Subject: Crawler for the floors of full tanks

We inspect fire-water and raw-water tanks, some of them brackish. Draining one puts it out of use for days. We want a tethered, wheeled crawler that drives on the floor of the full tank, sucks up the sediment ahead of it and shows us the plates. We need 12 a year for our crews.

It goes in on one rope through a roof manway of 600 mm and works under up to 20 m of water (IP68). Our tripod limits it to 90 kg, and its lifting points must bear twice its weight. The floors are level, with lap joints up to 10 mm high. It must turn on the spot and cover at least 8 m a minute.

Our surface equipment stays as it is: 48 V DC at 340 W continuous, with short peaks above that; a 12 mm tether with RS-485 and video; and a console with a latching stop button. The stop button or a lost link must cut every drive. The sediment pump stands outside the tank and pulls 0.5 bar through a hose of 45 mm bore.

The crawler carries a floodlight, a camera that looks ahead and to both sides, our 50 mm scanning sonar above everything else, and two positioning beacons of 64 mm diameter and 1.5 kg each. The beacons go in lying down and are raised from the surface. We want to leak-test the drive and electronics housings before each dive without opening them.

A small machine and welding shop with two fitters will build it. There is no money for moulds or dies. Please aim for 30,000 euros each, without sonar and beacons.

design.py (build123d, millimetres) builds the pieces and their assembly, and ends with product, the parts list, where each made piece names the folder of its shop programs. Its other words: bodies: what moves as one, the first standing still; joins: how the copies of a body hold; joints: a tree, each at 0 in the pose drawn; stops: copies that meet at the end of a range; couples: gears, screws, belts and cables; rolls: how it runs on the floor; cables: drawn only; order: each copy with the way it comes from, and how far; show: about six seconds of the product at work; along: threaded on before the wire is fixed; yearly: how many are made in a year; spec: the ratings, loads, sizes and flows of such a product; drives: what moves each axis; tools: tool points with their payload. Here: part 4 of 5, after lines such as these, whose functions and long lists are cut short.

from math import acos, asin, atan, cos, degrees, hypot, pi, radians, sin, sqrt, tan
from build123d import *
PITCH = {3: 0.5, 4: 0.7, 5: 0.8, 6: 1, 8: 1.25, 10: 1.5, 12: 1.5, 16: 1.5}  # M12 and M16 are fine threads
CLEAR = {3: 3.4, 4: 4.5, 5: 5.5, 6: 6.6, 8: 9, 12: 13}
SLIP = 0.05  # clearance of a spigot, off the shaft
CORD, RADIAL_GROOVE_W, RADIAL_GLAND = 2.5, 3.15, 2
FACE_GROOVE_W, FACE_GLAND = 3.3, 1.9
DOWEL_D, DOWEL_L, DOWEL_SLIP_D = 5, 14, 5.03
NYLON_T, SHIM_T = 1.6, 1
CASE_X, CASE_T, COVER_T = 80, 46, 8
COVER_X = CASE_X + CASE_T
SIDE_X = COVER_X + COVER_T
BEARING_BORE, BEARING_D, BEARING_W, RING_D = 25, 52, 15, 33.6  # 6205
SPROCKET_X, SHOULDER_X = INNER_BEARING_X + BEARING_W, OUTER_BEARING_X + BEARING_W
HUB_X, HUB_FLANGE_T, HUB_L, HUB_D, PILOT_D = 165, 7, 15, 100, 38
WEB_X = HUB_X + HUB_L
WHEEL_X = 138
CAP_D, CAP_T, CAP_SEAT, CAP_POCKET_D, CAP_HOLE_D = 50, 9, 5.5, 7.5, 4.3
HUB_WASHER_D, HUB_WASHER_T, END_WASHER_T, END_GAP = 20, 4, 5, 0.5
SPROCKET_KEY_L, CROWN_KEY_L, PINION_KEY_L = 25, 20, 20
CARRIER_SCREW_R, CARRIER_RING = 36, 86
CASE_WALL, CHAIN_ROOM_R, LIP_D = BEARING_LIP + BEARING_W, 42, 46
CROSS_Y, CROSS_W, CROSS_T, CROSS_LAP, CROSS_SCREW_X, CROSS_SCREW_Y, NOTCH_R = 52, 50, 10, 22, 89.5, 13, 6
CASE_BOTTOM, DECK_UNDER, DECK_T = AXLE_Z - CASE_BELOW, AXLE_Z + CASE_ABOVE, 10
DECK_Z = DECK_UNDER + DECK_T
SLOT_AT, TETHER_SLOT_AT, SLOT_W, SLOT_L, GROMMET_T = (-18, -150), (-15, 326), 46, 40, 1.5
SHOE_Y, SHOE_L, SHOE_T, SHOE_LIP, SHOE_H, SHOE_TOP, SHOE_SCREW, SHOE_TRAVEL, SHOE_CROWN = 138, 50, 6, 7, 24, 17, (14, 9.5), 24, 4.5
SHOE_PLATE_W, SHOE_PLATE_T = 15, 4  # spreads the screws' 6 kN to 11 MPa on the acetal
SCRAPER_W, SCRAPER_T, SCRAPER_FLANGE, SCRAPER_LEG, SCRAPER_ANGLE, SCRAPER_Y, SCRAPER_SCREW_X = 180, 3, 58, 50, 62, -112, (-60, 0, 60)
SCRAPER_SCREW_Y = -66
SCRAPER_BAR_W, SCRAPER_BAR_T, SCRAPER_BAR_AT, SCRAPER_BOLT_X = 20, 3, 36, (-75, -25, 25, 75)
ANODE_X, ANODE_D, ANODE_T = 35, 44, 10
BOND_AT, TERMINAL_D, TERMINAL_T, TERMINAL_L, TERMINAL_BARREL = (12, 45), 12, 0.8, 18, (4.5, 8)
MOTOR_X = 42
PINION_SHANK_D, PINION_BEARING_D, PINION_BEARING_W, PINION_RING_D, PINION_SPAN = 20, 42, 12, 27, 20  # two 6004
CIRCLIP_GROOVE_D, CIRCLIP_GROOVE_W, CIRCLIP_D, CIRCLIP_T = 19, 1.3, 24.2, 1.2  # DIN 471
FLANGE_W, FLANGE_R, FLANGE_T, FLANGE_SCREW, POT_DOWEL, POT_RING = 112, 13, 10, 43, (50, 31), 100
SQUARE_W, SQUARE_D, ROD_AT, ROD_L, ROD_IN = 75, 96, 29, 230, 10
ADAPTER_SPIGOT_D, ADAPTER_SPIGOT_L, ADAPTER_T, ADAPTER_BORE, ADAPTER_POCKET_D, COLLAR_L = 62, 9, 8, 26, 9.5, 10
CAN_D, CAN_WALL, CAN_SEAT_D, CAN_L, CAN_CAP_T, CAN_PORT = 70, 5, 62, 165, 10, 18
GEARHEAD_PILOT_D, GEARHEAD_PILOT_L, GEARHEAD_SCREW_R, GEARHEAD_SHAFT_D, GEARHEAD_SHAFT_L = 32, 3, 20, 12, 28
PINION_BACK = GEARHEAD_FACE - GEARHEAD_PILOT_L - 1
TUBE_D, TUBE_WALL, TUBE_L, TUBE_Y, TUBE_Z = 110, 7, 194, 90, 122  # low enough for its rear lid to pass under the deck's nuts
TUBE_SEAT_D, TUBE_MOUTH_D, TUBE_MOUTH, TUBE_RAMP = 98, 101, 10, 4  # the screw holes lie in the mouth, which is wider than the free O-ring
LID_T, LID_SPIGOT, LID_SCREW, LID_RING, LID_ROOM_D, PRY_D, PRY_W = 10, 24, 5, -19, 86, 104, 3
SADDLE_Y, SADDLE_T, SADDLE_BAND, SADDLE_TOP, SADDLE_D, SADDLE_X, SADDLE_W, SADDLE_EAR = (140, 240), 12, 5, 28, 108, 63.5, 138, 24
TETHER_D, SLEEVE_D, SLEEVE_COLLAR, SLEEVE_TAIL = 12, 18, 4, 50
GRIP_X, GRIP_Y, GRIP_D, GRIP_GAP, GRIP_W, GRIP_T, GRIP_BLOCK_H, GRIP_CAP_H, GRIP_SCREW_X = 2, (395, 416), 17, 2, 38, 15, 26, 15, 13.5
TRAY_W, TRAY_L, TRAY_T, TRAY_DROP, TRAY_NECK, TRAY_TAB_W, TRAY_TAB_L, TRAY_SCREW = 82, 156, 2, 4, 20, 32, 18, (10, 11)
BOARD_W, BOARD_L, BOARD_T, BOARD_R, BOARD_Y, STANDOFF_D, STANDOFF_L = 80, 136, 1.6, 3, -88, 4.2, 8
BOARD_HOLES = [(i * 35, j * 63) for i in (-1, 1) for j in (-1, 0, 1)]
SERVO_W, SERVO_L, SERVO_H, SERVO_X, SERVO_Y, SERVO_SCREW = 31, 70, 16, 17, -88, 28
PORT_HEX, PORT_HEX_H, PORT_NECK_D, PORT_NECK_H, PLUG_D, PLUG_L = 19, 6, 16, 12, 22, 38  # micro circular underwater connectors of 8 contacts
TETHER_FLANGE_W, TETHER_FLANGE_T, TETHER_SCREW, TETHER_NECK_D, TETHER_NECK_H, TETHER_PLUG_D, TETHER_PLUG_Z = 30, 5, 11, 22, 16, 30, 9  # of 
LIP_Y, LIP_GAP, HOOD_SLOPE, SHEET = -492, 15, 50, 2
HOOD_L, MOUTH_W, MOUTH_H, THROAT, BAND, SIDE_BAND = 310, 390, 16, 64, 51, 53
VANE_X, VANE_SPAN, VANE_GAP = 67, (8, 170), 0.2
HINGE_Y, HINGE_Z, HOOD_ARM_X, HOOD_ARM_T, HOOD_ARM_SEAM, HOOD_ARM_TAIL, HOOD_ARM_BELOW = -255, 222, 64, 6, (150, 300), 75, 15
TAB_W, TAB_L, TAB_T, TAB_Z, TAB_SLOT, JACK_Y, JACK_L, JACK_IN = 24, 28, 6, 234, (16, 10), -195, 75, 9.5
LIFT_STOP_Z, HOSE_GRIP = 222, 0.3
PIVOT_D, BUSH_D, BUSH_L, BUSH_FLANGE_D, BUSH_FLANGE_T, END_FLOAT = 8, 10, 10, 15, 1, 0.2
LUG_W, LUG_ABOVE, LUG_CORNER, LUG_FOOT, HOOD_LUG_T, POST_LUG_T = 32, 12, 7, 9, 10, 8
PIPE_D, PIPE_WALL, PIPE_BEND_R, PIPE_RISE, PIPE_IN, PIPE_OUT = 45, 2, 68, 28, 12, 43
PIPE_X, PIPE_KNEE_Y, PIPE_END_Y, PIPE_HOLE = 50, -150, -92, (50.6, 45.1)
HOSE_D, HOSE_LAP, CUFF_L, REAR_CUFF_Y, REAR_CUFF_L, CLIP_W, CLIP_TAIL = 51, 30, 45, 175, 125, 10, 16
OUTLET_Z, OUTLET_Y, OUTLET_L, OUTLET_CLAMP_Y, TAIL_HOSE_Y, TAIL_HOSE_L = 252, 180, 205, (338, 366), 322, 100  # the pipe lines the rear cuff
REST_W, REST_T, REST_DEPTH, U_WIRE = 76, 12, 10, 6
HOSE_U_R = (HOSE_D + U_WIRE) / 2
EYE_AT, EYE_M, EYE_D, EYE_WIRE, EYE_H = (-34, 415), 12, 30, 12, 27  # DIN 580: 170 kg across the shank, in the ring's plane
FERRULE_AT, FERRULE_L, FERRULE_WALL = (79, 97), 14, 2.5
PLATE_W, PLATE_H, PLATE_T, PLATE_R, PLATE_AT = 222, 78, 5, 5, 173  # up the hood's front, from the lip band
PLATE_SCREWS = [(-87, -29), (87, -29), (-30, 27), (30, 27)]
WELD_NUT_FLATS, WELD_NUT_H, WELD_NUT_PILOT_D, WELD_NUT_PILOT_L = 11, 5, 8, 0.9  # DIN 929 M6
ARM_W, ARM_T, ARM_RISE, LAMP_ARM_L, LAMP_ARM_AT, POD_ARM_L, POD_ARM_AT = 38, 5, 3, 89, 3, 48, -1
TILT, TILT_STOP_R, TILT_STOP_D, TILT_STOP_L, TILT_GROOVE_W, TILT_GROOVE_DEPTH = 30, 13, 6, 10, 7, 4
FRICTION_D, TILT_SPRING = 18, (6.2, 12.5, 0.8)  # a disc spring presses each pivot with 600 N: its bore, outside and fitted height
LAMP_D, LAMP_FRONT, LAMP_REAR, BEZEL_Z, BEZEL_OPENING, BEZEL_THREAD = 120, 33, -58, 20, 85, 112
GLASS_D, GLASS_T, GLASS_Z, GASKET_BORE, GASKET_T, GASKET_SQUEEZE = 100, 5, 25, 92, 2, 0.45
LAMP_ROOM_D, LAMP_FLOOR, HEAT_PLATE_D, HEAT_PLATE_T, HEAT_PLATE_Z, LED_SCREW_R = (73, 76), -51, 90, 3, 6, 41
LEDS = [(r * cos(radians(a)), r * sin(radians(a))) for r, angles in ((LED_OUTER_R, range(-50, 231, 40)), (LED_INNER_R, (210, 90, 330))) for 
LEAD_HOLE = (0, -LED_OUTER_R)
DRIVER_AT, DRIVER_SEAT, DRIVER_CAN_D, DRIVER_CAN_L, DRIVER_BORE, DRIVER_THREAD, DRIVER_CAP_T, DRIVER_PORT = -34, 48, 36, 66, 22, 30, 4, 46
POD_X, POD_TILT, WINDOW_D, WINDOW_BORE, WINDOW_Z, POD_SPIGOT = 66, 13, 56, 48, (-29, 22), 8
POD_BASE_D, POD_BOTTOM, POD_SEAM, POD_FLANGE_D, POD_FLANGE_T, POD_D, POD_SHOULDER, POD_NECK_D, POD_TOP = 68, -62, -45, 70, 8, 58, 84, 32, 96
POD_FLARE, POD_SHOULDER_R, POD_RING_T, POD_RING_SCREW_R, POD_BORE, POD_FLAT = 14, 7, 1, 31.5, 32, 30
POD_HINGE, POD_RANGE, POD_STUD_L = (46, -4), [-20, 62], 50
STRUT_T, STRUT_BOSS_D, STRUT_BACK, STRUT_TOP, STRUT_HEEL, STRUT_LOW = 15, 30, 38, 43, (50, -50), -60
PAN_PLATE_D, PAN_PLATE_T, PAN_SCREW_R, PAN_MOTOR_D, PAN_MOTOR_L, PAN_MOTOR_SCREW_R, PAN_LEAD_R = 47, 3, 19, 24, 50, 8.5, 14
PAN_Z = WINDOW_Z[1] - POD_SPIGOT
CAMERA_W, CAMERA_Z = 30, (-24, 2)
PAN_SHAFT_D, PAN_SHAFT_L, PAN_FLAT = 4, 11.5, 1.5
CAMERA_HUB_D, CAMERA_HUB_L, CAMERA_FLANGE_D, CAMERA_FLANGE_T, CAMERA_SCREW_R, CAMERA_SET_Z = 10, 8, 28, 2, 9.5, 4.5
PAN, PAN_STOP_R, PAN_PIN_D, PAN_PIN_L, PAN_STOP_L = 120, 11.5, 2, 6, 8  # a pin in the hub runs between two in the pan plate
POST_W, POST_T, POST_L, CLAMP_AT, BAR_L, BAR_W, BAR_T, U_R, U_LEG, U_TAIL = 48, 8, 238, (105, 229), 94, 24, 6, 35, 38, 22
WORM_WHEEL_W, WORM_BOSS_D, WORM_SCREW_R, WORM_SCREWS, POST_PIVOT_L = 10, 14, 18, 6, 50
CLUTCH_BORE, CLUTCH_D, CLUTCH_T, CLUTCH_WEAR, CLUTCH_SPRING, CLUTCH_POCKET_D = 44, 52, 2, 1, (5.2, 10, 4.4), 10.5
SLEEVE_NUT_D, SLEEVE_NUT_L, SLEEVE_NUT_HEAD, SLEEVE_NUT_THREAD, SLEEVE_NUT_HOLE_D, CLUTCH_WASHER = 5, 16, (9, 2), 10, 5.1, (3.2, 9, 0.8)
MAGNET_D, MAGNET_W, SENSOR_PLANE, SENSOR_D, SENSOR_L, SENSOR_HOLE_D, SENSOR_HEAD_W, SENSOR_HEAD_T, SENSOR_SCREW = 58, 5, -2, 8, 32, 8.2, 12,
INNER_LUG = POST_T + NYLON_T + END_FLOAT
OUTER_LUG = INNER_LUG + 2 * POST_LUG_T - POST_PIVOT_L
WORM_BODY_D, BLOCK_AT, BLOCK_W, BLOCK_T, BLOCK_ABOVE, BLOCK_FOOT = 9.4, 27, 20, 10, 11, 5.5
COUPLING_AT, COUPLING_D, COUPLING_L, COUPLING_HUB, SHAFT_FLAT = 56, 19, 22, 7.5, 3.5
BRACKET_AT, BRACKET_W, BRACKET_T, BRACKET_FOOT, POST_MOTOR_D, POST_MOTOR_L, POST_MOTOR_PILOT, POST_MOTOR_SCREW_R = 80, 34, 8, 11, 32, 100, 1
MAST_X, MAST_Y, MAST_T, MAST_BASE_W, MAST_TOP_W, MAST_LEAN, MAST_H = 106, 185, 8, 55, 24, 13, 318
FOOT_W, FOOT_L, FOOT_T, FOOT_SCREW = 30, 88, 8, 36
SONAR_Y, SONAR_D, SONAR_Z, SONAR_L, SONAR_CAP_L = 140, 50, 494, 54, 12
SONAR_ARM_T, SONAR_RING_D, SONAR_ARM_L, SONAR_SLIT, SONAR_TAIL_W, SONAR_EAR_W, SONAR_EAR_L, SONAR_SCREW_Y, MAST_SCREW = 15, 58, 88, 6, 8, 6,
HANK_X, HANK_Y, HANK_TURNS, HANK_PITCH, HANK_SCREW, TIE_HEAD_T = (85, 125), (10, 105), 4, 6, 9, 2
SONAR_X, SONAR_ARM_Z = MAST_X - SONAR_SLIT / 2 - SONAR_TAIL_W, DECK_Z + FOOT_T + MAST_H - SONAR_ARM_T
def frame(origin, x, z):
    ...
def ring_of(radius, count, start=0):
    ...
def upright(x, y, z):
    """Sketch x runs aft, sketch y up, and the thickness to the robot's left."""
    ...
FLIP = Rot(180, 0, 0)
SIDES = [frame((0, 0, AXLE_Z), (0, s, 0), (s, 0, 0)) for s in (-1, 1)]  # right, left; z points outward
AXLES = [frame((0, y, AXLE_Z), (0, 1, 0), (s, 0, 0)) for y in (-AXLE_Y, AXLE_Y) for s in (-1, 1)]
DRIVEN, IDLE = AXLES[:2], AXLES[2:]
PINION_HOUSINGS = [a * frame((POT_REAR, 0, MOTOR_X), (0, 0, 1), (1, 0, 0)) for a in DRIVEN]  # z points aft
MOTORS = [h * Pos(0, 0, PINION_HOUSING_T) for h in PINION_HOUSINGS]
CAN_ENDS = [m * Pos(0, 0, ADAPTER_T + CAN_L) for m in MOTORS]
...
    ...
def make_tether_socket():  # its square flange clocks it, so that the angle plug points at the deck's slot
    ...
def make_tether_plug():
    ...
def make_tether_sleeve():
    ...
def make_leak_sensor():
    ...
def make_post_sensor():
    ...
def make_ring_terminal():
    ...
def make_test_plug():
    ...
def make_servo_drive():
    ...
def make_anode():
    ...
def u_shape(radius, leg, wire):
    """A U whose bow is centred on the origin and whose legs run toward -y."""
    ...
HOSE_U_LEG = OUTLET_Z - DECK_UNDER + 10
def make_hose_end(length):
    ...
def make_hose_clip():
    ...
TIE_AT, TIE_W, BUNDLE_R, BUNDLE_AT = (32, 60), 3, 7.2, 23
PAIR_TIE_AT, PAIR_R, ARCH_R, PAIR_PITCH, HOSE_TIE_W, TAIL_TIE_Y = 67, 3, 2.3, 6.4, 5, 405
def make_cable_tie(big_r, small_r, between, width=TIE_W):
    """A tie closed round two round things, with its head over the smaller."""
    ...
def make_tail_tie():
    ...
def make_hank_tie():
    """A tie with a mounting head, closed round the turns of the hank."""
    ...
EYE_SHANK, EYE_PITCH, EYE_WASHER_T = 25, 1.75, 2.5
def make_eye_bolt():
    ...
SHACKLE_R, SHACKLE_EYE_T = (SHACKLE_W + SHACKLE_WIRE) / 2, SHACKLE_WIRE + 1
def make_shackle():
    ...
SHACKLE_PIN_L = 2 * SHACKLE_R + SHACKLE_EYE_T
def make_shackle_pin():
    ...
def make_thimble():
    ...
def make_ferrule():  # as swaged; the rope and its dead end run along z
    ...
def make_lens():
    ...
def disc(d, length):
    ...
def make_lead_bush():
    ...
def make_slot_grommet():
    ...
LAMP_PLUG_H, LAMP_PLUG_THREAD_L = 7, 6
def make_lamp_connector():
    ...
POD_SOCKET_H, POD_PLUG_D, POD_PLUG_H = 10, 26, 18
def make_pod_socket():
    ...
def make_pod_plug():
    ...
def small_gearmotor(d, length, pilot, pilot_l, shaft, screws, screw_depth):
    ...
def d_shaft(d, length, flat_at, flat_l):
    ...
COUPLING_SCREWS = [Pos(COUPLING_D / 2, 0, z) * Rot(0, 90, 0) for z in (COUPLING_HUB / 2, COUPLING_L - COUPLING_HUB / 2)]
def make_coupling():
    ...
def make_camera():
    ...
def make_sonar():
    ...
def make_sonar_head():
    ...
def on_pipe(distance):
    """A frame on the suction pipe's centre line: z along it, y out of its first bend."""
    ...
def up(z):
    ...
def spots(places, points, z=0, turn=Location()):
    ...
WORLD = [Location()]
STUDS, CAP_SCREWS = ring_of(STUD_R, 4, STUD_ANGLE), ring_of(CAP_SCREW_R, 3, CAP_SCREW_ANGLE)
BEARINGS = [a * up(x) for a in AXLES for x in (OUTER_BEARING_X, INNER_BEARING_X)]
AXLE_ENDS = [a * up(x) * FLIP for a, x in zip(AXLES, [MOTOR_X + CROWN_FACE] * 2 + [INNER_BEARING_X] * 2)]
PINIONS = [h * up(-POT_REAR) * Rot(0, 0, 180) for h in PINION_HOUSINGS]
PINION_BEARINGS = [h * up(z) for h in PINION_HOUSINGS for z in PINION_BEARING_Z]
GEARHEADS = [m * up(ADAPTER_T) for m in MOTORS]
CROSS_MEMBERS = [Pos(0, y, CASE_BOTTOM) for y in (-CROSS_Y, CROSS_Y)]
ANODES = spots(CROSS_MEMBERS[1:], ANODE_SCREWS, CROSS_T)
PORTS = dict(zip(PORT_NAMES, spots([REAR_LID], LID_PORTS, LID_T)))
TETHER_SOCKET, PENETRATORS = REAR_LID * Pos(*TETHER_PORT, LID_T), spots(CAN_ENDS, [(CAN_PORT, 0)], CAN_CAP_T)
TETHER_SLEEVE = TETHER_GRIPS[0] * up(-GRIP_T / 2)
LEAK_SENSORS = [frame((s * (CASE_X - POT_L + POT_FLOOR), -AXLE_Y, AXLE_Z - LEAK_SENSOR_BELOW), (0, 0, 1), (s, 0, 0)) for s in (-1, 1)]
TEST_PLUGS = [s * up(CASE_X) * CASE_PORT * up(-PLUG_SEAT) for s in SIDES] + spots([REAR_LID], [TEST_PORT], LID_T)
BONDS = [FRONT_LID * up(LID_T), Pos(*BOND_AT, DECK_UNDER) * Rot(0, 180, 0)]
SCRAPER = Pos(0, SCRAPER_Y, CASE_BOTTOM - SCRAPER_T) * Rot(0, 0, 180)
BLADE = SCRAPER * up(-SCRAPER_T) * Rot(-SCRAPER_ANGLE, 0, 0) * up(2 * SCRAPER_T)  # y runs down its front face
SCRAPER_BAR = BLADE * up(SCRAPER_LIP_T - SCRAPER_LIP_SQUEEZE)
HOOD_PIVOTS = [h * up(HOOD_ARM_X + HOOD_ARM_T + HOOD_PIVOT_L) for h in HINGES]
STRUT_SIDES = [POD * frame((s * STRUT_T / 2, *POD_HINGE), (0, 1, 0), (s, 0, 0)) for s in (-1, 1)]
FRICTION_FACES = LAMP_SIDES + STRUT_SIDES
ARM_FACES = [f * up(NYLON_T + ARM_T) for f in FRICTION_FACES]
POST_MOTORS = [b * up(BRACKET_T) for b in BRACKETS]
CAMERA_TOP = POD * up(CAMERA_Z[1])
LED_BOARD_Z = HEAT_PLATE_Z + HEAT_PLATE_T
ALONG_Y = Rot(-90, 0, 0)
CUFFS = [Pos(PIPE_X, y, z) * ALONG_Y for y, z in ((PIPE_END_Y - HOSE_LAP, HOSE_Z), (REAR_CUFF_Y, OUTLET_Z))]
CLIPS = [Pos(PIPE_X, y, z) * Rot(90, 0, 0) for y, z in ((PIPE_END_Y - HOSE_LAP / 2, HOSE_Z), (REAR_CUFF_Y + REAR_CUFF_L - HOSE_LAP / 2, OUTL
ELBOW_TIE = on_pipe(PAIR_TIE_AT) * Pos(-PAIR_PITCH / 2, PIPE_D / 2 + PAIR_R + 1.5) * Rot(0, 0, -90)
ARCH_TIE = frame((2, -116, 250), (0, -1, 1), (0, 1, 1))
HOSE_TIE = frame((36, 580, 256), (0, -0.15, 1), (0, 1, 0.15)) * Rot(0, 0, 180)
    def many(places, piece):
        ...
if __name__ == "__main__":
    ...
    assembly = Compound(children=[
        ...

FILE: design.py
        *many(spots(SIDES, SHOES, CASE_X + CASE_WALL + SHOE_T), make_shoe_plate()),  # Shoe plate
        *many(spots(SIDES, SHOE_SCREWS, CASE_X + CASE_WALL + SHOE_T + SHOE_PLATE_T), make_cap_screw(5, 20)),  # Shoe screw
        *many([a * up(SIDE_X) for a in AXLES], make_bearing_carrier()),  # Bearing carrier
        *many([a * up(SIDE_X - FACE_GLAND + CORD / 2) for a in AXLES], make_o_ring(CARRIER_RING)),  # Carrier ring
        *many(spots(AXLES, ring_of(CARRIER_SCREW_R, 6), COVER_X, FLIP), make_sunk_screw(5, 16)),  # Carrier screw
        *many([a * up(SIDE_X + z) for a in AXLES for z in SEAL_Z], make_lip_seal()),  # Lip seal
        *many([a * up(HUB_X) for a in AXLES], make_v_ring()),  # V-ring
        *many(BEARINGS, make_outer_ring(RING_D, BEARING_D, BEARING_W)),  # Bearing outer ring
        *many([a * up(CASE_X) for a in IDLE], make_axle_cap()),  # Axle cap
        *many([a * up(CASE_X - FACE_GLAND + CORD / 2) for a in IDLE], make_o_ring(POT_RING)),  # Axle cap ring
        *many(spots(AXLES, FLANGE_SCREWS, CASE_X - FLANGE_T, FLIP), make_cap_screw(6, 20)),  # Flange screw
        # Axles and wheels
        *many([a * up(SHOULDER_X) for a in DRIVEN], make_drive_axle()),  # Drive axle
        *many([a * up(SHOULDER_X) for a in IDLE], make_idler_axle()),  # Idler axle
        *many(BEARINGS, make_inner_ring(BEARING_BORE, RING_D, BEARING_W)),  # Bearing inner ring
        *many([a * up(SPROCKET_X) for a in AXLES], make_sprocket()),  # Sprocket
        *many([a * up(SHOULDER_X + SPROCKET_KEY_Z) for a in AXLES], make_key(BEARING_BORE, SPROCKET_KEY_L)),  # Sprocket key
        *many(AXLE_ENDS, make_axle_washer()),  # Axle washer
        *many([e * up(END_WASHER_T) for e in AXLE_ENDS], make_sunk_screw(8, 20)),  # Axle screw
        *many([a * up(HUB_X) for a in AXLES], make_hub()),  # Hub
        *many([a * up(WEB_X) for a in AXLES], make_hub_washer()),  # Hub washer
        *many([a * up(WEB_X + HUB_WASHER_T) for a in AXLES], make_sunk_screw(5, 16)),  # Hub screw
        *many(spots(AXLES, STUDS, HUB_X, FLIP), make_cap_screw(6, 25)),  # Wheel stud
        *many([a * up(WHEEL_X) for a in AXLES], make_wheel_centre()),  # Wheel centre
        *many([a * up(WHEEL_X) for a in AXLES], make_tread()),  # Tread
        *many(spots(AXLES, STUDS, WEB_X), make_lock_nut(6)),  # Wheel nut
        *many([a * up(WEB_X) for a in AXLES], make_hub_cap()),  # Hub cap
        *many(spots(AXLES, CAP_SCREWS, WEB_X + CAP_SEAT), make_cap_screw(4, 12)),  # Hub cap screw
        # Wheel drives
        *many([a * up(MOTOR_X) for a in DRIVEN], make_crown_gear()),  # Crown gear
        *many([a * up(SHOULDER_X + CROWN_KEY_Z) for a in DRIVEN], make_key(BEARING_BORE, CROWN_KEY_L)),  # Crown key
        *many([a * up(CASE_X) for a in DRIVEN], make_gear_housing()),  # Gear housing
        *many([a * up(CASE_X - FACE_GLAND + CORD / 2) for a in DRIVEN], make_o_ring(POT_RING)),  # Gear housing ring
        *many(spots(DRIVEN, POT_DOWELS, CASE_X - DOWEL_L / 2), make_dowel()),  # Housing dowel
        *many(PINION_HOUSINGS, make_pinion_housing()),  # Pinion housing
        *many(PINION_BEARINGS, make_outer_ring(PINION_RING_D, PINION_BEARING_D, PINION_BEARING_W)),  # Pinion bearing outer ring
        *many(PINION_BEARINGS, make_inner_ring(PINION_SHANK_D, PINION_RING_D, PINION_BEARING_W)),  # Pinion bearing inner ring
        *many(MOTORS, make_motor_adapter()),  # Motor adapter
        *many([m * up(ADAPTER_RINGS[0]) for m in MOTORS + PINION_HOUSINGS], make_o_ring(ADAPTER_SPIGOT_D - 2 * RADIAL_GLAND)),  # Adapter ring
        *many([p for m, e in zip(MOTORS, CAN_ENDS) for p in (m * up(ADAPTER_RINGS[1]), e * up(-COLLAR_L / 2))], make_o_ring(CAN_SEAT_D - 2 * RADIAL_GLAND)),  # Motor tube ring
        *many(GEARHEADS, make_gearmotor()),  # Gearmotor
        *many([g * Rot(0, 0, 180) for g in GEARHEADS], make_gearmotor_shaft()),  # Gearmotor shaft
        *many(spots(MOTORS, GEARHEAD_SCREWS, 0, FLIP), make_cap_screw(5, 16)),  # Gearhead screw
        *many(PINIONS, make_bevel_pinion()),  # Bevel pinion
        *many([p * up(PINION_BACK - PINION_KEY_L / 2) for p in PINIONS], make_key(GEARHEAD_SHAFT_D, PINION_KEY_L)),  # Pinion key
        *many([p * up(CIRCLIP_Z + CIRCLIP_GROOVE_W - CIRCLIP_T) for p in PINIONS], make_circlip()),  # Pinion circlip
        *many(GEARHEADS, make_motor_tube()),  # Motor tube
        *many(CAN_ENDS, make_motor_cap()),  # Motor cap
        *many(PENETRATORS, make_penetrator()),  # Cable penetrator
        *many(LEAK_SENSORS, make_leak_sensor()),  # Leak sensor
        *many(spots(PINION_HOUSINGS, RODS, ROD_L - ROD_IN), make_rod(5, ROD_L)),  # Tie rod
        *many(spots(CAN_ENDS, RODS, CAN_CAP_T), make_lock_nut(5)),  # Tie rod nut
        *many(TEST_PLUGS, make_test_plug()),  # Test plug
        # Frame
        *many(CROSS_MEMBERS, make_cross_member()),  # Cross member
        *many(spots(CROSS_MEMBERS, CROSS_SCREWS, 0, FLIP), make_sunk_screw(8, 25)),  # Cross member screw
        SCRAPER * make_scraper(),  # Scraper-1
        BLADE * make_scraper_lip(),  # Scraper lip-1
        SCRAPER_BAR * make_scraper_bar(),  # Scraper bar-1
        *many(spots([SCRAPER_BAR], SCRAPER_BOLTS, SCRAPER_BAR_T), make_button_screw(5, 20)),  # Scraper bolt
        *many(spots([BLADE], SCRAPER_BOLTS, -SCRAPER_T, FLIP), make_lock_nut(5)),  # Scraper nut
        *many(spots(WORLD, [(x, SCRAPER_SCREW_Y) for x in SCRAPER_SCREW_X], CASE_BOTTOM - SCRAPER_T, FLIP), make_button_screw(6, 12)),  # Scraper screw
        *many(ANODES, make_anode()),  # Anode
        *many([a * up(-CROSS_T) * FLIP for a in ANODES], make_sunk_screw(6, 20)),  # Anode screw
        *many(BONDS, make_ring_terminal()),  # Bonding terminal
        *many([b * up(TERMINAL_T) for b in BONDS], make_button_screw(6, 10)),  # Bonding screw
        up(DECK_UNDER) * make_deck(),  # Deck-1
        *many(spots(WORLD, DECK_SCREWS, DECK_Z), make_sunk_screw(5, 20)),  # Deck screw
        *many(spots(WORLD, [SLOT_AT, TETHER_SLOT_AT], DECK_Z), make_slot_grommet()),  # Slot grommet
        *many(spots(WORLD, EYES, DECK_Z), make_eye_bolt()),  # Eye bolt
        *many(spots(WORLD, EYES, DECK_UNDER, FLIP), sleeve(CLEAR[EYE_M], 2 * EYE_M, EYE_WASHER_T)),  # Eye washer
        *many(spots(WORLD, EYES, DECK_UNDER - EYE_WASHER_T, FLIP), make_nut(EYE_M, NUT_H[EYE_M])),  # Eye nut
        SHACKLE * make_shackle(),  # Shackle-1
        SHACKLE * Rot(0, -90, 0) * up(SHACKLE_PIN_L / 2) * make_shackle_pin(),  # Shackle pin-1
        SHACKLE * make_thimble(),  # Thimble-1
        *many([SHACKLE * Pos(0, at, 0) * ALONG_Y for at in FERRULE_AT], make_ferrule()),  # Ferrule
        # Electronics housing
        TUBE * make_electronics_tube(),  # Electronics tube-1
        FRONT_LID * make_front_lid(),  # Front lid-1
        REAR_LID * make_rear_lid(),  # Rear lid-1
        *many([end * up(LID_RING) for end in (FRONT_LID, REAR_LID)], make_o_ring(TUBE_SEAT_D - 2 * RADIAL_GLAND)),  # Lid ring
        *many([TUBE * p for z in (LID_SCREW, TUBE_L - LID_SCREW) for p in radial_places(TUBE_D, z)], make_button_screw(4, 10)),  # Lid screw
        *many([TUBE * up(y - TUBE_Y - SADDLE_T / 2) for y in SADDLE_Y], make_cradle()),  # Cradle
        *many(spots(WORLD, CRADLE_SCREWS, DECK_Z), make_sunk_screw(5, 20)),  # Cradle screw
        *many([TUBE * up(y - TUBE_Y - SADDLE_T / 2) for y in SADDLE_Y], make_saddle()),  # Saddle
        *many(spots(WORLD, SADDLE_SCREWS, TUBE_Z + SADDLE_TOP - SADDLE_EAR, FLIP), make_cap_screw(5, 70)),  # Saddle screw
        *many([g * up(-GRIP_T / 2) for g in TETHER_GRIPS], make_tether_block()),  # Tether block
        TETHER_SLEEVE * make_tether_sleeve(),  # Tether sleeve-1
        *many([g * FLIP * up(-GRIP_T / 2) for g in TETHER_GRIPS], make_tether_cap()),  # Tether cap
        *many(spots(WORLD, GRIP_SCREWS, DECK_Z + GRIP_BLOCK_H + GRIP_CAP_H), make_cap_screw(5, 50)),  # Tether screw
        *many(PORTS.values(), make_bulkhead()),  # Bulkhead connector
        *many([p * up(PORT_HEX_H) for p in PORTS.values()], make_plug()),  # Cable plug
        TETHER_SOCKET * make_tether_socket(),  # Tether socket-1
        *many(spots([REAR_LID], SOCKET_SCREWS, LID_T + TETHER_FLANGE_T), make_cap_screw(3, 10)),  # Socket screw
        TETHER_SOCKET * up(TETHER_PLUG_Z) * make_tether_plug(),  # Tether plug-1
        TRAY * make_tray(),  # Tray-1
        *many(spots([REAR_LID], TRAY_SCREWS, -LID_SPIGOT - TRAY_T, FLIP), make_cap_screw(4, 10)),  # Tray screw
        *many(spots([TRAY], STANDOFFS), sleeve(3, STANDOFF_D, STANDOFF_L)),  # Standoff
        BOARD * make_control_board(),  # Control board-1
        *many(spots([BOARD], BOARD_HOLES, BOARD_T), make_cap_screw(3, 6)),  # Board screw
        *many(spots([TRAY], [(-SERVO_X, SERVO_Y), (SERVO_X, SERVO_Y)]), make_servo_drive()),  # Servo drive
        *many(spots([TRAY], SERVO_SCREWS, TRAY_T), make_cap_screw(3, 6)),  # Servo screw
        # Hood
        HOOD * make_hood_back(),  # Hood back-1
        *many([HOOD * upright(s * VANE_X - SHEET / 2, 0, SHEET) for s in (-1, 1)], make_hood_vane()),  # Hood vane
        HOOD * up(MOUTH_H - SHEET) * make_hood_front(),  # Hood front-1
        HOOD * frame((MOUTH_W / 2, 0, 0), (0, 0, 1), (-1, 0, 0)) * make_hood_left_side(),  # Hood left side-1
        HOOD * frame((-MOUTH_W / 2, 0, 0), (0, 0, -1), (1, 0, 0)) * make_hood_right_side(),  # Hood right side-1
        HOOD * frame((0, HOOD_L, THROAT / 2), (-1, 0, 0), (0, 1, 0)) * make_hood_top(),  # Hood top-1
        Pos(PIPE_ROOT) * make_suction_pipe(),  # Suction pipe-1
        *many([upright(x, HINGE_Y, HINGE_Z) for x in (-HOOD_ARM_X - HOOD_ARM_T, HOOD_ARM_X)], make_hood_arm()),  # Hood arm
        *many(spots(WORLD, JACKS, TAB_Z), make_hood_tab()),  # Hood tab
        *many(HOOD_PIVOTS, make_shoulder_screw(HOOD_PIVOT_L)),  # Hood pivot
        *many([h * up(HOOD_ARM_X) * FLIP for h in HINGES], make_nut(6, THIN_NUT_H[6])),  # Hood pivot nut
        *many(HOOD_LUGS, make_hood_lug()),  # Hood lug
        *many(HOOD_LUGS + BLOCKS, make_bush()),  # Bush
        *many(spots(WORLD, LUG_FEET, DECK_UNDER, FLIP), make_sunk_screw(5, 20)),  # Lug screw
        *many(spots(WORLD, JACKS, DECK_Z - JACK_IN + JACK_L), make_rod(8, JACK_L)),  # Setting stud
        *many(spots(WORLD, JACKS, DECK_Z), make_nut(8, NUT_H[8])),  # Jam nut
        *many(spots(WORLD, JACKS, LIFT_STOP_Z, FLIP), make_lock_nut(8)),  # Lift stop nut
        *many(spots(WORLD, JACKS, TAB_Z + TAB_T), make_lock_nut(8)),  # Setting nut
        *many([on_pipe(at) for at in TIE_AT], make_cable_tie(PIPE_D / 2, BUNDLE_R, BUNDLE_AT)),  # Cable tie
        ELBOW_TIE * make_cable_tie(PAIR_R, PAIR_R, PAIR_PITCH),  # Elbow tie-1
        # Suction line
        CUFFS[0] * make_hose_end(CUFF_L),  # Front cuff-1
        CUFFS[1] * make_hose_end(REAR_CUFF_L),  # Rear cuff-1
        *many(CLIPS, make_hose_clip()),  # Hose clip
        Pos(PIPE_X, OUTLET_Y, OUTLET_Z) * ALONG_Y * make_outlet_pipe(),  # Outlet pipe-1
        OUTLET_LUG_AT * make_outlet_lug(),  # Outlet lug-1
        Pos(PIPE_X, TAIL_HOSE_Y, OUTLET_Z) * ALONG_Y * make_hose_end(TAIL_HOSE_L),  # Tail hose-1
        Pos(PIPE_X, TAIL_TIE_Y, OUTLET_Z) * Rot(90, 0, 0) * make_tail_tie(),  # Tail tie-1
        HOSE_TIE * make_cable_tie(HOSE_D / 2 - HOSE_GRIP, TETHER_D / 2 - HOSE_GRIP, (HOSE_D + TETHER_D) / 2, HOSE_TIE_W),  # Hose tie-1
        *many([r * up(-REST_T / 2) for r in RESTS], make_pipe_rest()),  # Pipe rest
        *many([r * Pos(0, -HOSE_GRIP) for r in RESTS], u_shape(HOSE_U_R, HOSE_U_LEG, U_WIRE)),  # Hose U-bolt
        *many(spots(WORLD, REST_LEGS, DECK_UNDER, FLIP), make_lock_nut(6)),  # Hose U-bolt nut
        # Lamp
        PLATE * make_lamp_plate(),  # Lamp plate-1
        ARMS[0] * make_lamp_arm(),  # Lamp arm-1
        ARMS[1] * make_middle_arm(),  # Middle arm-1
        *many(ARMS[2:], make_pod_arm()),  # Pod arm
        *many(spots([PLATE], PLATE_SCREWS, -SHEET, FLIP), make_weld_nut()),  # Weld nut
        *many(spots([PLATE], PLATE_SCREWS, PLATE_T), make_button_screw(6, 12)),  # Plate screw
        *many(FRICTION_FACES, sleeve(6.4, FRICTION_D, NYLON_T)),  # Friction washer
        *many(ARM_FACES, make_disc_spring(*TILT_SPRING)),  # Tilt disc spring
        *many([f * up(TILT_SPRING[2]) for f in ARM_FACES[:2]], make_button_screw(6, 16)),  # Tilt pivot
        *many([a * Pos(TILT_STOP_R, 0, ARM_T) for a in ARMS[1::2]], make_set_screw(TILT_STOP_D, TILT_STOP_L)),  # Tilt stop
        LAMP * make_lamp_body(),  # Lamp body-1
        LAMP * make_lamp_bezel(),  # Lamp bezel-1
        LAMP * up(GASKET_Z) * make_lamp_gasket(),  # Lamp gasket-1
        LAMP * up(GLASS_Z) * disc(GLASS_D, GLASS_T),  # Lamp glass-1
        LAMP * up(HEAT_PLATE_Z) * make_heat_plate(),  # Heat plate-1
        LAMP * up(LED_BOARD_Z) * make_led_board(),  # LED board-1
        *many(spots([LAMP], LEDS, LED_BOARD_Z + BOARD_T), make_lens()),  # Lens
        *many(spots([LAMP], LED_SCREWS, LED_BOARD_Z + BOARD_T), make_cap_screw(3, 10)),  # LED board screw
        DRIVER * make_driver_can(),  # Driver can-1
        DRIVER * up(1 - DRIVER_RING_GLAND) * make_o_ring(16, 2),  # Driver can ring-1
        DRIVER * up(DRIVER_CAN_L) * make_driver_cap(),  # Driver cap-1
        DRIVER * up(DRIVER_CAN_L - RELIEF_W / 2) * make_o_ring(27.5, 2),  # Driver cap ring-1
        DRIVER * up(DRIVER_FLOOR) * disc(DRIVER_BORE - 0.4, LED_DRIVER_L),  # LED driver-1
        DRIVER * DRIVER_PORT_AT * make_lamp_connector(),  # Lamp connector-1
        # Camera pod
        POD * make_pod_head(),  # Pod head-1
        POD * make_pod_base(),  # Pod base-1
        POD * make_pod_window(),  # Pod window-1
        POD * up(WINDOW_Z[1] - POD_RING_T) * make_pod_ring(),  # Pod ring-1
        *many(spots([POD], POD_RING_SCREWS, WINDOW_Z[1] - POD_RING_T, FLIP), make_button_screw(3, 6)),  # Pod ring screw
        *many([POD * up(z) for z in POD_RINGS], make_o_ring(WINDOW_BORE - 2 * RADIAL_GLAND)),  # Window ring
        STRUT * make_pod_strut(),  # Pod strut-1
        *many([STRUT * s for s in STRUT_SEATS[:2]], make_sunk_screw(4, 16)),  # Strut screw
        *many([STRUT * s for s in STRUT_SEATS[2:]], make_sunk_screw(4, 30)),  # Strut foot screw
        STRUT_SIDES[1] * up((POD_STUD_L - STRUT_T) / 2) * make_rod(6, POD_STUD_L),  # Pod stud-1
        *many([f * up(TILT_SPRING[2]) for f in ARM_FACES[2:]], make_lock_nut(6)),  # Pod nut
        POD * up(POD_BOTTOM) * FLIP * sleeve(5, 9, VENT_SEAL_T),  # Vent seal-1
        POD * up(POD_BOTTOM - VENT_SEAL_T + VENT_SQUEEZE) * FLIP * make_button_screw(5, 12),  # Vent screw-1
        POD * up(POD_TOP) * make_pod_socket(),  # Pod socket-1
        POD * up(POD_TOP + POD_SOCKET_H) * make_pod_plug(),  # Pod plug-1

        POD * up(PAN_Z - PAN_PLATE_T) * make_pan_plate(),  # Pan plate-1
        *many(spots([POD], PAN_SCREWS, PAN_Z - PAN_PLATE_T, FLIP), make_cap_screw(3, 10)),  # Pan plate screw
        POD * up(PAN_Z) * small_gearmotor(PAN_MOTOR_D, PAN_MOTOR_L, 7, 2, PAN_SHAFT_D, PAN_MOTOR_SCREWS, 4.5),  # Pan motor-1
        POD * up(PAN_Z) * d_shaft(PAN_SHAFT_D - 0.02, PAN_SHAFT_L, PAN_FLAT, 8),  # Pan motor shaft-1
        *many(spots([POD], PAN_MOTOR_SCREWS, PAN_Z - PAN_PLATE_T, FLIP), make_button_screw(3, 6)),  # Pan motor screw
        *many(spots([POD], PAN_STOPS, PAN_Z - PAN_STOP_L), make_dowel(PAN_PIN_D, PAN_STOP_L)),  # Pan stop
        *many([LAMP * Pos(*LEAD_HOLE, HEAT_PLATE_Z), POD * Pos(0, PAN_LEAD_R, PAN_Z - PAN_PLATE_T)], make_lead_bush()),  # Lead bush
        POD * make_camera(),  # Camera-1
        CAMERA_TOP * make_camera_hub(),  # Camera hub-1
        CAMERA_TOP * Pos(*PAN_PIN) * make_dowel(PAN_PIN_D, PAN_PIN_L),  # Pan pin-1
        *many(spots([CAMERA_TOP], CAMERA_SCREWS, CAMERA_FLANGE_T), make_sunk_screw(3, 6)),  # Camera screw
        CAMERA_TOP * CAMERA_SET_SCREW * up(PAN_FLAT + 3) * make_set_screw(3, 3),  # Camera set screw-1
        # Posts
        *many(POST_FRAMES, make_post()),  # Post
        *many([b * up(-BAR_T) for b in BARS], make_clamp_bar()),  # Clamp bar
        *many([b * up(-U_LEG) * ALONG_Y for b in BARS], u_shape(U_R, U_LEG + U_TAIL, U_WIRE)),  # U-bolt
        *many(spots(BARS, [(-U_R, 0), (U_R, 0)], -BAR_T, FLIP), make_nut(6, THIN_NUT_H[6])),  # U-bolt thin nut
        *many(spots(BARS, [(-U_R, 0), (U_R, 0)]), make_lock_nut(6)),  # U-bolt nut
        *many(POST_FRAMES, make_worm_wheel()),  # Worm wheel
        *many(POST_FRAMES, make_clutch_hub()),  # Clutch hub
        *many([p * up(CLUTCH_PLATE_Z) for p in POST_FRAMES], make_clutch_plate()),  # Clutch plate
        *many(spots(POST_FRAMES, WORM_WHEEL_SCREWS, CLUTCH_SPRING_Z), make_disc_spring(*CLUTCH_SPRING)),  # Clutch disc spring
        *many(spots(POST_FRAMES, WORM_WHEEL_SCREWS, SLEEVE_NUT_Z), make_sleeve_nut()),  # Clutch sleeve nut
        *many(spots(POST_FRAMES, WORM_WHEEL_SCREWS, CLUTCH_PLATE_Z, FLIP), sleeve(*CLUTCH_WASHER)),  # Clutch washer
        *many(spots(POST_FRAMES, WORM_WHEEL_SCREWS, CLUTCH_PLATE_Z - CLUTCH_WASHER[2], FLIP), make_button_screw(3, 10)),  # Worm wheel screw
        *many(spots(POST_FRAMES, POST_SCREWS, POST_T), make_sunk_screw(4, 16)),  # Post screw
        *many([p * up(-MAGNET_W) for p in POST_FRAMES], sleeve(CLUTCH_D + SLIP, MAGNET_D, MAGNET_W)),  # Post magnet
        *many(POST_SENSORS, make_post_sensor()),  # Post sensor
        *many(spots(WORLD, SENSOR_SCREWS, DECK_UNDER - SENSOR_HEAD_T, FLIP), make_button_screw(4, 12)),  # Sensor screw
        *many(spots(POST_FRAMES, POST_STOP), make_dowel()),  # Post stop pin
        *many([p * up(POST_T) for p in POST_FRAMES], make_washer(8)),  # Post washer
        *many(POST_LUGS[::2], make_post_lug()),  # Post lug
        POST_LUGS[1] * make_front_stop_lug(),  # Front stop lug-1
        POST_LUGS[3] * make_rear_stop_lug(),  # Rear stop lug-1
        *many([p * up(OUTER_LUG - POST_LUG_T) * FLIP for p in POST_FRAMES], make_shoulder_screw(POST_PIVOT_L)),  # Post pivot
        *many([p * up(INNER_LUG + POST_LUG_T) for p in POST_FRAMES], make_washer(6)),  # Pivot washer
        *many([p * up(INNER_LUG + POST_LUG_T + WASHER_T) for p in POST_FRAMES], make_lock_nut(6)),  # Pivot nut
        *many(WORMS, make_worm()),  # Worm
        *many([b * up(WORM_SHOULDER - BLOCK_AT) for b in BLOCKS], sleeve(PIVOT_D, 14, SHIM_T)),  # Thrust washer
        *many(BLOCKS, make_worm_block()),  # Worm block
        *many([w * up(COUPLING_AT) for w in WORMS], make_coupling()),  # Coupling
        *many([w * up(COUPLING_AT) * p for w in WORMS for p in COUPLING_SCREWS], make_set_screw(4, 6)),  # Coupling screw
        *many(BRACKETS, make_motor_bracket()),  # Motor bracket
        *many(spots(WORLD, BLOCK_FEET, DECK_UNDER, FLIP), make_sunk_screw(4, 16)),  # Block screw
        *many(POST_MOTORS, small_gearmotor(POST_MOTOR_D, POST_MOTOR_L, POST_MOTOR_PILOT - SLIP, 3, PIVOT_D, POST_MOTOR_SCREWS, 6)),  # Post motor
        *many([m * Rot(0, 0, 90) for m in POST_MOTORS], d_shaft(JOURNAL_D, BRACKET_AT + BRACKET_T - COUPLING_AT - COUPLING_L + COUPLING_HUB, SHAFT_FLAT, 12)),  # Post motor shaft
        *many(spots(BRACKETS, POST_MOTOR_SCREWS, 0, FLIP), make_cap_screw(3, 12)),  # Post motor screw
        # Mast
        MAST_FOOT * make_mast_foot(),  # Mast foot-1
        *many(spots(WORLD, FOOT_SCREWS, DECK_Z + FOOT_T), make_cap_screw(6, 16)),  # Foot screw
        upright(MAST_X, MAST_Y, DECK_Z + FOOT_T) * make_mast(),  # Mast-1
        SONAR_ARM * make_sonar_arm(),  # Sonar arm-1
        *many([Pos(MAST_X - SONAR_TAIL_W, y, SONAR_ARM_Z + SONAR_ARM_T / 2) * Rot(0, -90, 0) for y in MAST_SCREWS_Y], make_cap_screw(5, 16)),  # Sonar arm screw
        SONAR_ARM * Pos(-SONAR_SLIT / 2 - SONAR_EAR_W, SONAR_SCREW_Y, SONAR_ARM_T / 2) * Rot(0, -90, 0) * make_cap_screw(4, 20),  # Sonar clamp screw-1
        Pos(SONAR_X, SONAR_Y, SONAR_Z) * make_sonar(),  # Sonar-1
        Pos(SONAR_X, SONAR_Y, SONAR_Z + SONAR_L) * make_sonar_head(),  # Sonar head-1
        *many(HANK_TIES, make_hank_tie()),  # Hank tie
        *many(spots(WORLD, TIE_SCREWS, DECK_Z + TIE_HEAD_T), make_button_screw(4, 10)),  # Tie screw
        ARCH_TIE * make_cable_tie(ARCH_R, ARCH_R, PAIR_PITCH),  # Arch tie-1
    ])


# ================================================================ the product
ALLOY, STAINLESS, ACETAL = "aluminium 6061-T6", "stainless steel 316", "acetal (POM)"
LAMP_YELLOW = "#dcc51c paint"
UP, DOWN, AFT, FORE, LEFT, RIGHT = (0, 0, 1), (0, 0, -1), (0, 1, 0), (0, -1, 0), (1, 0, 0), (-1, 0, 0)
HANDS, ENDS = ("right", "left"), ("front", "rear")
WHEELS = [f"{hand} {end} wheel" for end in ENDS for hand in HANDS]


def made(names, material, finish, **more):
    return {name: {"folder": name.lower().replace(" ", "_"), "material": material, "finish": finish, **more} for name in names.split(", ")}


def stock(names, size, material=STAINLESS, finish="stainless steel", **more):
    return {name: {"bought": size, "material": material, "finish": finish, **more} for name in names.split(", ")}


def seal(names, size):
    return stock(names, size, "rubber FKM", "black rubber")


def thread(male, d, pitch, start, end, at=(0, 0)):
    return {"male": male, "d": d, "pitch": pitch, "from": [*at, start], "to": [*at, end]}


def u_threads(radius, leg, length):
    return [{"male": True, "d": U_WIRE, "pitch": 1, "from": [x, length - leg, 0], "to": [x, -leg, 0]} for x in (-radius, radius)]


def of(name, unit=0, count=1):
    """The copies of a piece that belong to one of several like units."""
    return [f"{name}-{unit * count + i + 1}" for i in range(count)]


def each(names, unit=0, count=1):
    return [copy for name in names.split(", ") for copy in of(name, unit, count)]


def put(copies, way=None, travel=80):
    return {"put": [copies] if isinstance(copies, str) else copies, **({"from": list(way), "travel": travel} if way else {})}


def in_turn(copies, way, travel=80):
    return [put(copy, way, travel) for copy in copies]


def group(name, *steps):
    return {"group": name, "steps": list(steps)}


def spot(place, *at):
    return [round(v, 2) for v in (place * Pos(*at or (0, 0, 0))).position]


def way_of(place, *way):
    return [round(v, 4) for v in (place * Pos(*way)).position - place.position]


GEARMOTOR = "brushless gear motor 48 V 100 W 3000 rpm, planetary gearbox 81:1, 52 mm, with 500-line encoder"
POST_MOTOR = "submersible gear motor 24 V 20 W 120 rpm 1 N m, 32 mm"
PAN_MOTOR = "gear motor 24 V 1 W 10 rpm 0.2 N m, 24 mm, with encoder"
WHEEL = "flange-mounted industrial drive wheel 250 x 65, polyurethane of 92 Shore A cast on a painted iron centre"
SONAR = "scanning sonar 24 V 4 W, 700 kHz, RS-485"
PIECES = {
    **made("Deck", ALLOY, "aluminium", threads=[thread(False, 8, PITCH[8], DECK_T, 0, at) for at in JACKS]),
    **made("Side case, Side cover, Bearing carrier, Axle cap, Cross member, Electronics tube, Front lid, Rear lid, Cradle, Saddle, Tether block, Tether cap", ALLOY, "aluminium"),
    **made("Hood lug, Post lug, Front stop lug, Rear stop lug, Worm block, Motor bracket, Sonar arm, Pipe rest, Heat plate, Pan plate, Camera hub", ALLOY, "aluminium"),
    **made("Pod strut", ALLOY, "aluminium", threads=[thread(False, 6, PITCH[6], STRUT_T, 0, POD_HINGE)]),
    **made("Gear housing", ALLOY, "dark grey anodised aluminium", threads=[
        {"male": False, "d": 5, "pitch": PITCH[5], "from": spot(POT_REAR_FACE, *at, 0), "to": spot(POT_REAR_FACE, *at, -ROD_IN - 1.5)} for at in RODS]),
    **made("Pinion housing, Motor adapter, Motor tube, Motor cap", ALLOY, "dark grey anodised aluminium"),
    **made("Drive axle, Idler axle, Axle washer, Hub, Hub washer, Hub cap, Shoe plate, Scraper, Scraper bar, Worm, Post, Clamp bar, Mast, Mast foot", STAINLESS, "stainless steel"),
    **made("Hood back, Hood vane, Hood front, Hood left side, Hood right side, Hood top, Hood arm, Hood tab", STAINLESS, "stainless steel"),
    **made("Suction pipe, Outlet pipe, Outlet lug, Lamp plate, Lamp arm, Middle arm, Pod arm, Pod ring, Clutch plate", STAINLESS, "stainless steel"),
    **made("Sprocket", "alloy steel 42CrMo4", "blackened steel"),
    **made("Tray", "aluminium 5052-H32", "aluminium"),
    **made("Worm wheel, Clutch hub", "phosphor bronze", "bronze"),
    **made("Chain shoe, Pod head, Pod base", ACETAL, "white plastic"),
    **made("Pod window", "acrylic", "clear"),
    **made("Lamp gasket", "silicone", "#d98a2b plastic"),
    **made("Scraper lip", "rubber NBR", "black rubber"),
    **made("Control board", "FR4", "green plastic"),
    **made("LED board", "aluminium 5052-H32", "white plastic"),  # a metal-core board, which passes the LEDs' heat to the heat plate
    **made("Lamp body", "aluminium A356", LAMP_YELLOW, threads=[
        thread(True, BEZEL_THREAD, 1.5, LAMP_MOUTH, BEZEL_Z + RELIEF_W),
        {"male": False, "d": 16, "pitch": PITCH[16], "from": [0, DRIVER_SEAT, DRIVER_AT], "to": [0, DRIVER_SEAT - NIPPLE_L, DRIVER_AT]}]),
    **made("Lamp bezel", ALLOY, LAMP_YELLOW, threads=[thread(False, BEZEL_THREAD, 1.5, BEZEL_Z, BEZEL_LIP_Z - RELIEF_W)]),
    **made("Driver can", ACETAL, "white plastic", threads=[
        thread(True, 16, PITCH[16], -NIPPLE_LAND - NIPPLE_RELIEF, -NIPPLE_L), thread(False, DRIVER_THREAD, 1.5, DRIVER_CAN_L - RELIEF_W, DRIVER_CAN_L - DRIVER_CAP_L)]),
    **made("Driver cap", ACETAL, "black plastic", threads=[thread(True, DRIVER_THREAD, 1.5, -RELIEF_W, -DRIVER_CAP_L)]),
    # Drives and running gear
    **stock("Wheel centre", WHEEL, "cast iron", "#b9c2c4 paint"),
    **stock("Tread", WHEEL, "polyurethane rubber", "#d6c565 plastic", grams=700),
    **stock("Gearmotor", GEARMOTOR, "steel C45", "blackened steel", grams=1450, threads=[thread(False, 5, 0.8, 0, 10, at) for at in GEARHEAD_SCREWS]),
    **stock("Gearmotor shaft", GEARMOTOR, "steel C45", "steel", grams=40),
    **stock("Crown gear", "straight bevel gear module 2, 45 teeth, hardened, bore 25 with keyway", "steel C45", "blackened steel"),
    **stock("Bevel pinion", "straight bevel pinion shaft module 2, 15 teeth, hardened, ground shank 20, bore 12 with keyway", "steel C45", "blackened steel"),
    **stock("Pinion bearing outer ring, Pinion bearing inner ring", "BEARING 6004", "bearing steel 100Cr6", "steel"),
    **stock("Pinion circlip", "circlip DIN 471 20x1.2", "spring steel", "blackened steel"),
    **stock("Chain", "roller chain ISO 606 08B-1, 82 links, greased", "steel C45", "steel", grams=720),
    **stock("Bearing outer ring, Bearing inner ring", "BEARING 6205", "bearing steel 100Cr6", "steel"),
    **stock("Sprocket key", "parallel key DIN 6885 A 8x7x25", "steel C45", "steel"),
    **stock("Crown key", "parallel key DIN 6885 A 8x7x20", "steel C45", "steel"),
    **stock("Pinion key", "parallel key DIN 6885 A 4x4x20", "steel C45", "steel"),
    **stock("Coupling", "Oldham coupling 19 x 22, bores 8 and 8, 2 N m, acetal disc", ALLOY, "black anodised aluminium", grams=12,
            threads=[{"male": False, "d": 4, "pitch": 0.7, "from": spot(p), "to": spot(p, 0, 0, (PIVOT_D - COUPLING_D) / 2)} for p in COUPLING_SCREWS]),
    **stock("Thrust washer", "shim washer DIN 988 8x14x1"),  # thinner shims, not drawn, set the worm's end float
    **stock("Bush", "flanged plain bearing 8x10x10, polymer", ACETAL, "#d9d2a8 plastic"),
    **stock("Post motor", POST_MOTOR, finish="black plastic", grams=340, threads=[thread(False, 3, 0.5, 0, 6, at) for at in POST_MOTOR_SCREWS]),
    **stock("Post motor shaft", POST_MOTOR, grams=14),
    **stock("Pan motor", PAN_MOTOR, "steel C45", "steel", grams=85, threads=[thread(False, 3, 0.5, 0, 4.5, at) for at in PAN_MOTOR_SCREWS]),
    **stock("Pan motor shaft", PAN_MOTOR, "steel C45", "steel", grams=3),
    # Seals
    **seal("Lip seal", "pressure shaft seal 30x42x7 FKM, 10 bar, stainless spring"),
    **seal("V-ring", "V-ring seal VA-55 FKM"),
    **seal("Case cord", "O-ring 365x3 FKM"),
    **seal("Carrier ring", f"ORING {CARRIER_RING}x2.5"),
    **seal("Axle cap ring, Gear housing ring", f"ORING {POT_RING}x2.5"),
    **seal("Adapter ring", f"ORING {ADAPTER_SPIGOT_D - 2 * RADIAL_GLAND}x2.5"),
    **seal("Motor tube ring", f"ORING {CAN_SEAT_D - 2 * RADIAL_GLAND}x2.5"),
    **seal("Lid ring", f"ORING {TUBE_SEAT_D - 2 * RADIAL_GLAND}x2.5"),
    **seal("Window ring", f"ORING {WINDOW_BORE - 2 * RADIAL_GLAND}x2.5"),
    **seal("Driver can ring", "ORING 16x2"),
    **seal("Driver cap ring", "ORING 27.5x2"),
    **seal("Vent seal", "sealing washer 5x9x1 FKM"),
    **stock("Test plug", "screw plug M10 with bonded seal", threads=[thread(True, 10, 1.5, 0, -TEST_PLUG_L)]),
    # Electrics
    **stock("Servo drive", "brushless servo drive 48 V, 5 A, 15 A peak, with encoder and enable inputs", ALLOY, "black plastic", grams=70,
            threads=[thread(False, 3, 0.5, 0, -6, (0, j * SERVO_SCREW)) for j in (-1, 1)]),
    **stock("Bulkhead connector", "keyed underwater bulkhead socket M12 with face seal, micro circular, 8 contacts, 300 V 5 A", grams=45,
            threads=[thread(True, 12, PITCH[12], 0, -PORT_THREAD_L), thread(True, PORT_NECK_D, 1, PORT_HEX_H + PORT_NECK_H, PORT_HEX_H)]),
    **stock("Cable plug", "keyed underwater cable plug with locking sleeve, 8 contacts", "PA6", "black plastic", grams=20, threads=[thread(False, PORT_NECK_D, 1, 0, PORT_NECK_H + 1)]),
    **stock("Tether socket", "keyed underwater flange socket with face seal, 12 contacts, 300 V 5 A", grams=80,
            threads=[thread(True, TETHER_NECK_D, 1, TETHER_FLANGE_T + TETHER_NECK_H, TETHER_PLUG_Z - 2)]),
    **stock("Tether plug", "keyed underwater angle plug with locking sleeve, 12 contacts", "PA6", "black plastic", grams=40, threads=[thread(False, TETHER_NECK_D, 1, 0, PORT_NECK_H + 1)]),
    **stock("Tether sleeve", "rubber bend-relief sleeve for a cable of 12", "rubber NBR", "black rubber"),
    **stock("Cable penetrator", "underwater cable gland M12 with face seal, for a cable of 7", grams=30, threads=[thread(True, 12, PITCH[12], 0, -PORT_THREAD_L)]),
    **stock("Leak sensor", "resistive dew and leak sensor, two leads, self-adhesive", "PA6", "black plastic", grams=2),
    **stock("Post sensor", "potted absolute Hall angle sensor for a ring magnet, 3.3 V, analogue output, IP68", "PA6", "black plastic", grams=6),
    **stock("Post magnet", "plastic-bonded ring magnet 58 x 52 x 5, magnetised across its diameter, epoxy coated", "PA6", "black plastic", grams=13),
    **stock("Bonding terminal", "sealed crimp ring terminal M6, tinned, for 2.5 mm2", "copper", "zinc"),
    **stock("Pod socket", "keyed underwater bulkhead socket M12 with face seal, 8 contacts", "PA6", "black plastic", grams=20,
            threads=[thread(True, 12, PITCH[12], 0, -PORT_THREAD_L), thread(True, PORT_NECK_D, 1, POD_SOCKET_H + PORT_NECK_H, POD_SOCKET_H)]),
    **stock("Pod plug", "keyed underwater angle plug, 8 contacts", "PA6", "white plastic", grams=18, threads=[thread(False, PORT_NECK_D, 1, 0, PORT_NECK_H + 1)]),
    **stock("Lamp connector", "keyed underwater bulkhead socket M8 with face seal and moulded plug, 3 contacts", "PA6", "black plastic", grams=5, threads=[thread(True, 8, 1.25, 0, -LAMP_PLUG_THREAD_L)]),
    **stock("Lead bush", "rubber cable grommet, 4 mm bore, for a 6 mm hole", "rubber NBR", "black rubber"),
    **stock("Slot grommet", "rubber edge grommet for a 46 x 40 slot in 10 mm plate", "rubber EPDM", "black rubber"),
    **stock("LED driver", "potted constant-current LED driver, 48 V in, 700 mA, 25 W", "PA6", "black plastic", grams=35),
    **stock("Lens", "LED collimator lens 19 mm, 30 degrees", "acrylic", "white plastic"),
    **stock("Lamp glass", "toughened glass disc 100 x 5", "glass", "clear", grams=98),
    **stock("Camera", "low-light video camera module 12 V 2 W", "ABS", "black plastic", grams=40,
            threads=[thread(False, 3, 0.5, CAMERA_Z[1], CAMERA_Z[1] - 5, at) for at in CAMERA_SCREWS]),
    **stock("Sonar", SONAR, ALLOY, "grey paint", grams=270),
    **stock("Sonar head", SONAR, "PA6", "#b3202a plastic", grams=50),
    # Fittings
    **stock("Front cuff", "end cuff of a suction hose, 45 mm bore", "rubber NBR", "black rubber"),
    **stock("Rear cuff", "long end cuff of a suction hose, 45 mm bore", "rubber NBR", "white plastic"),
    **stock("Tail hose", "end of a helix-reinforced suction hose, 45 mm bore, for 0.9 bar of vacuum", "rubber NBR", "#8f4438 plastic"),
    **stock("Hose clip", "worm-drive hose clip 40-60"),
    **stock("Cable tie", "cable tie 200 x 3", "PA6", "#c6e62e plastic", flexible=True),
    **stock("Elbow tie", "cable tie 100 x 3", "PA6", "black plastic", flexible=True),
    **stock("Arch tie", "cable tie 100 x 3, yellow", "PA6", "#e3d92e plastic", flexible=True),
    **stock("Tail tie", "cable tie 200 x 5", "PA6", "black plastic", flexible=True),
    **stock("Hose tie", "cable tie 300 x 5", "PA6", "black plastic", flexible=True),
    **stock("Hank tie", "cable tie 100 x 3 with mounting head for M4", "PA6", "black plastic"),
    **stock("Hose U-bolt", "U-bolt M6, 51 inside", threads=u_threads(HOSE_U_R, HOSE_U_LEG, 30)),
    **stock("U-bolt", "U-bolt M6, 64 inside", threads=u_threads(U_R, U_LEG + U_TAIL, 45)),
    **stock("Eye bolt", "eye bolt DIN 580 M12x25", threads=[thread(True, EYE_M, EYE_PITCH, 0, -EYE_SHANK)]),
    **stock("Thimble", "wire rope thimble EN 13411-1 for 4 mm rope, 18 x 28 inside"),
    **stock("Ferrule", "oval swage ferrule for 4 mm rope"),
    **stock("Shackle", "D shackle 8 mm", finish="#c9bd5a paint",
            threads=[{"male": False, "d": 8, "pitch": 1.25, "from": [SHACKLE_R - SHACKLE_EYE_T / 2, 0, 0], "to": [SHACKLE_R + SHACKLE_EYE_T / 2, 0, 0]}]),
    **stock("Shackle pin", "shackle pin 8 mm", threads=[thread(True, 8, 1.25, SHACKLE_EYE_T - SHACKLE_PIN_L, -SHACKLE_PIN_L)]),
    **stock("Anode", "zinc disc anode 44 x 10 with an M6 insert", "zinc", "zinc", threads=[thread(False, 6, PITCH[6], 0, ANODE_T)]),
    # Fasteners; screws without a locking nut are set with threadlocker
    **stock("Hood pivot", "shoulder screw ISO 7379 8x12 M6", threads=[thread(True, 6, 1, -HOOD_PIVOT_L, -HOOD_PIVOT_L - PIVOT_THREAD_L)]),
    **stock("Post pivot", "shoulder screw ISO 7379 8x50 M6", threads=[thread(True, 6, 1, -POST_PIVOT_L, -POST_PIVOT_L - PIVOT_THREAD_L)]),
    **stock("Friction washer", "nylon washer DIN 9021 6.4x18x1.6", "PA6", "white plastic"),
    **stock("Tilt disc spring", "disc spring washer DIN 2093 A 12.5x6.2x0.7, 1 high when free", "stainless spring steel 301"),
    **stock("Clutch disc spring", "stack of nine disc spring washers DIN 2093 B 10x5.2x0.4 in series, 6.3 high when free", "stainless spring steel 301"),
    **stock("Clutch sleeve nut", "sleeve nut M3 with flat socket head, barrel 5 x 16", threads=[thread(False, 3, PITCH[3], -SLEEVE_NUT_L, SLEEVE_NUT_THREAD - SLEEVE_NUT_L)]),
    **stock("Clutch washer", "wide washer DIN 9021 3.2x9x0.8"),
    **stock("Weld nut", "hexagon weld nut DIN 929 M6", threads=[thread(False, 6, PITCH[6], -WELD_NUT_PILOT_L, WELD_NUT_H)]),
    **stock("Post washer", "NYLON M8", "PA6", "white plastic"),
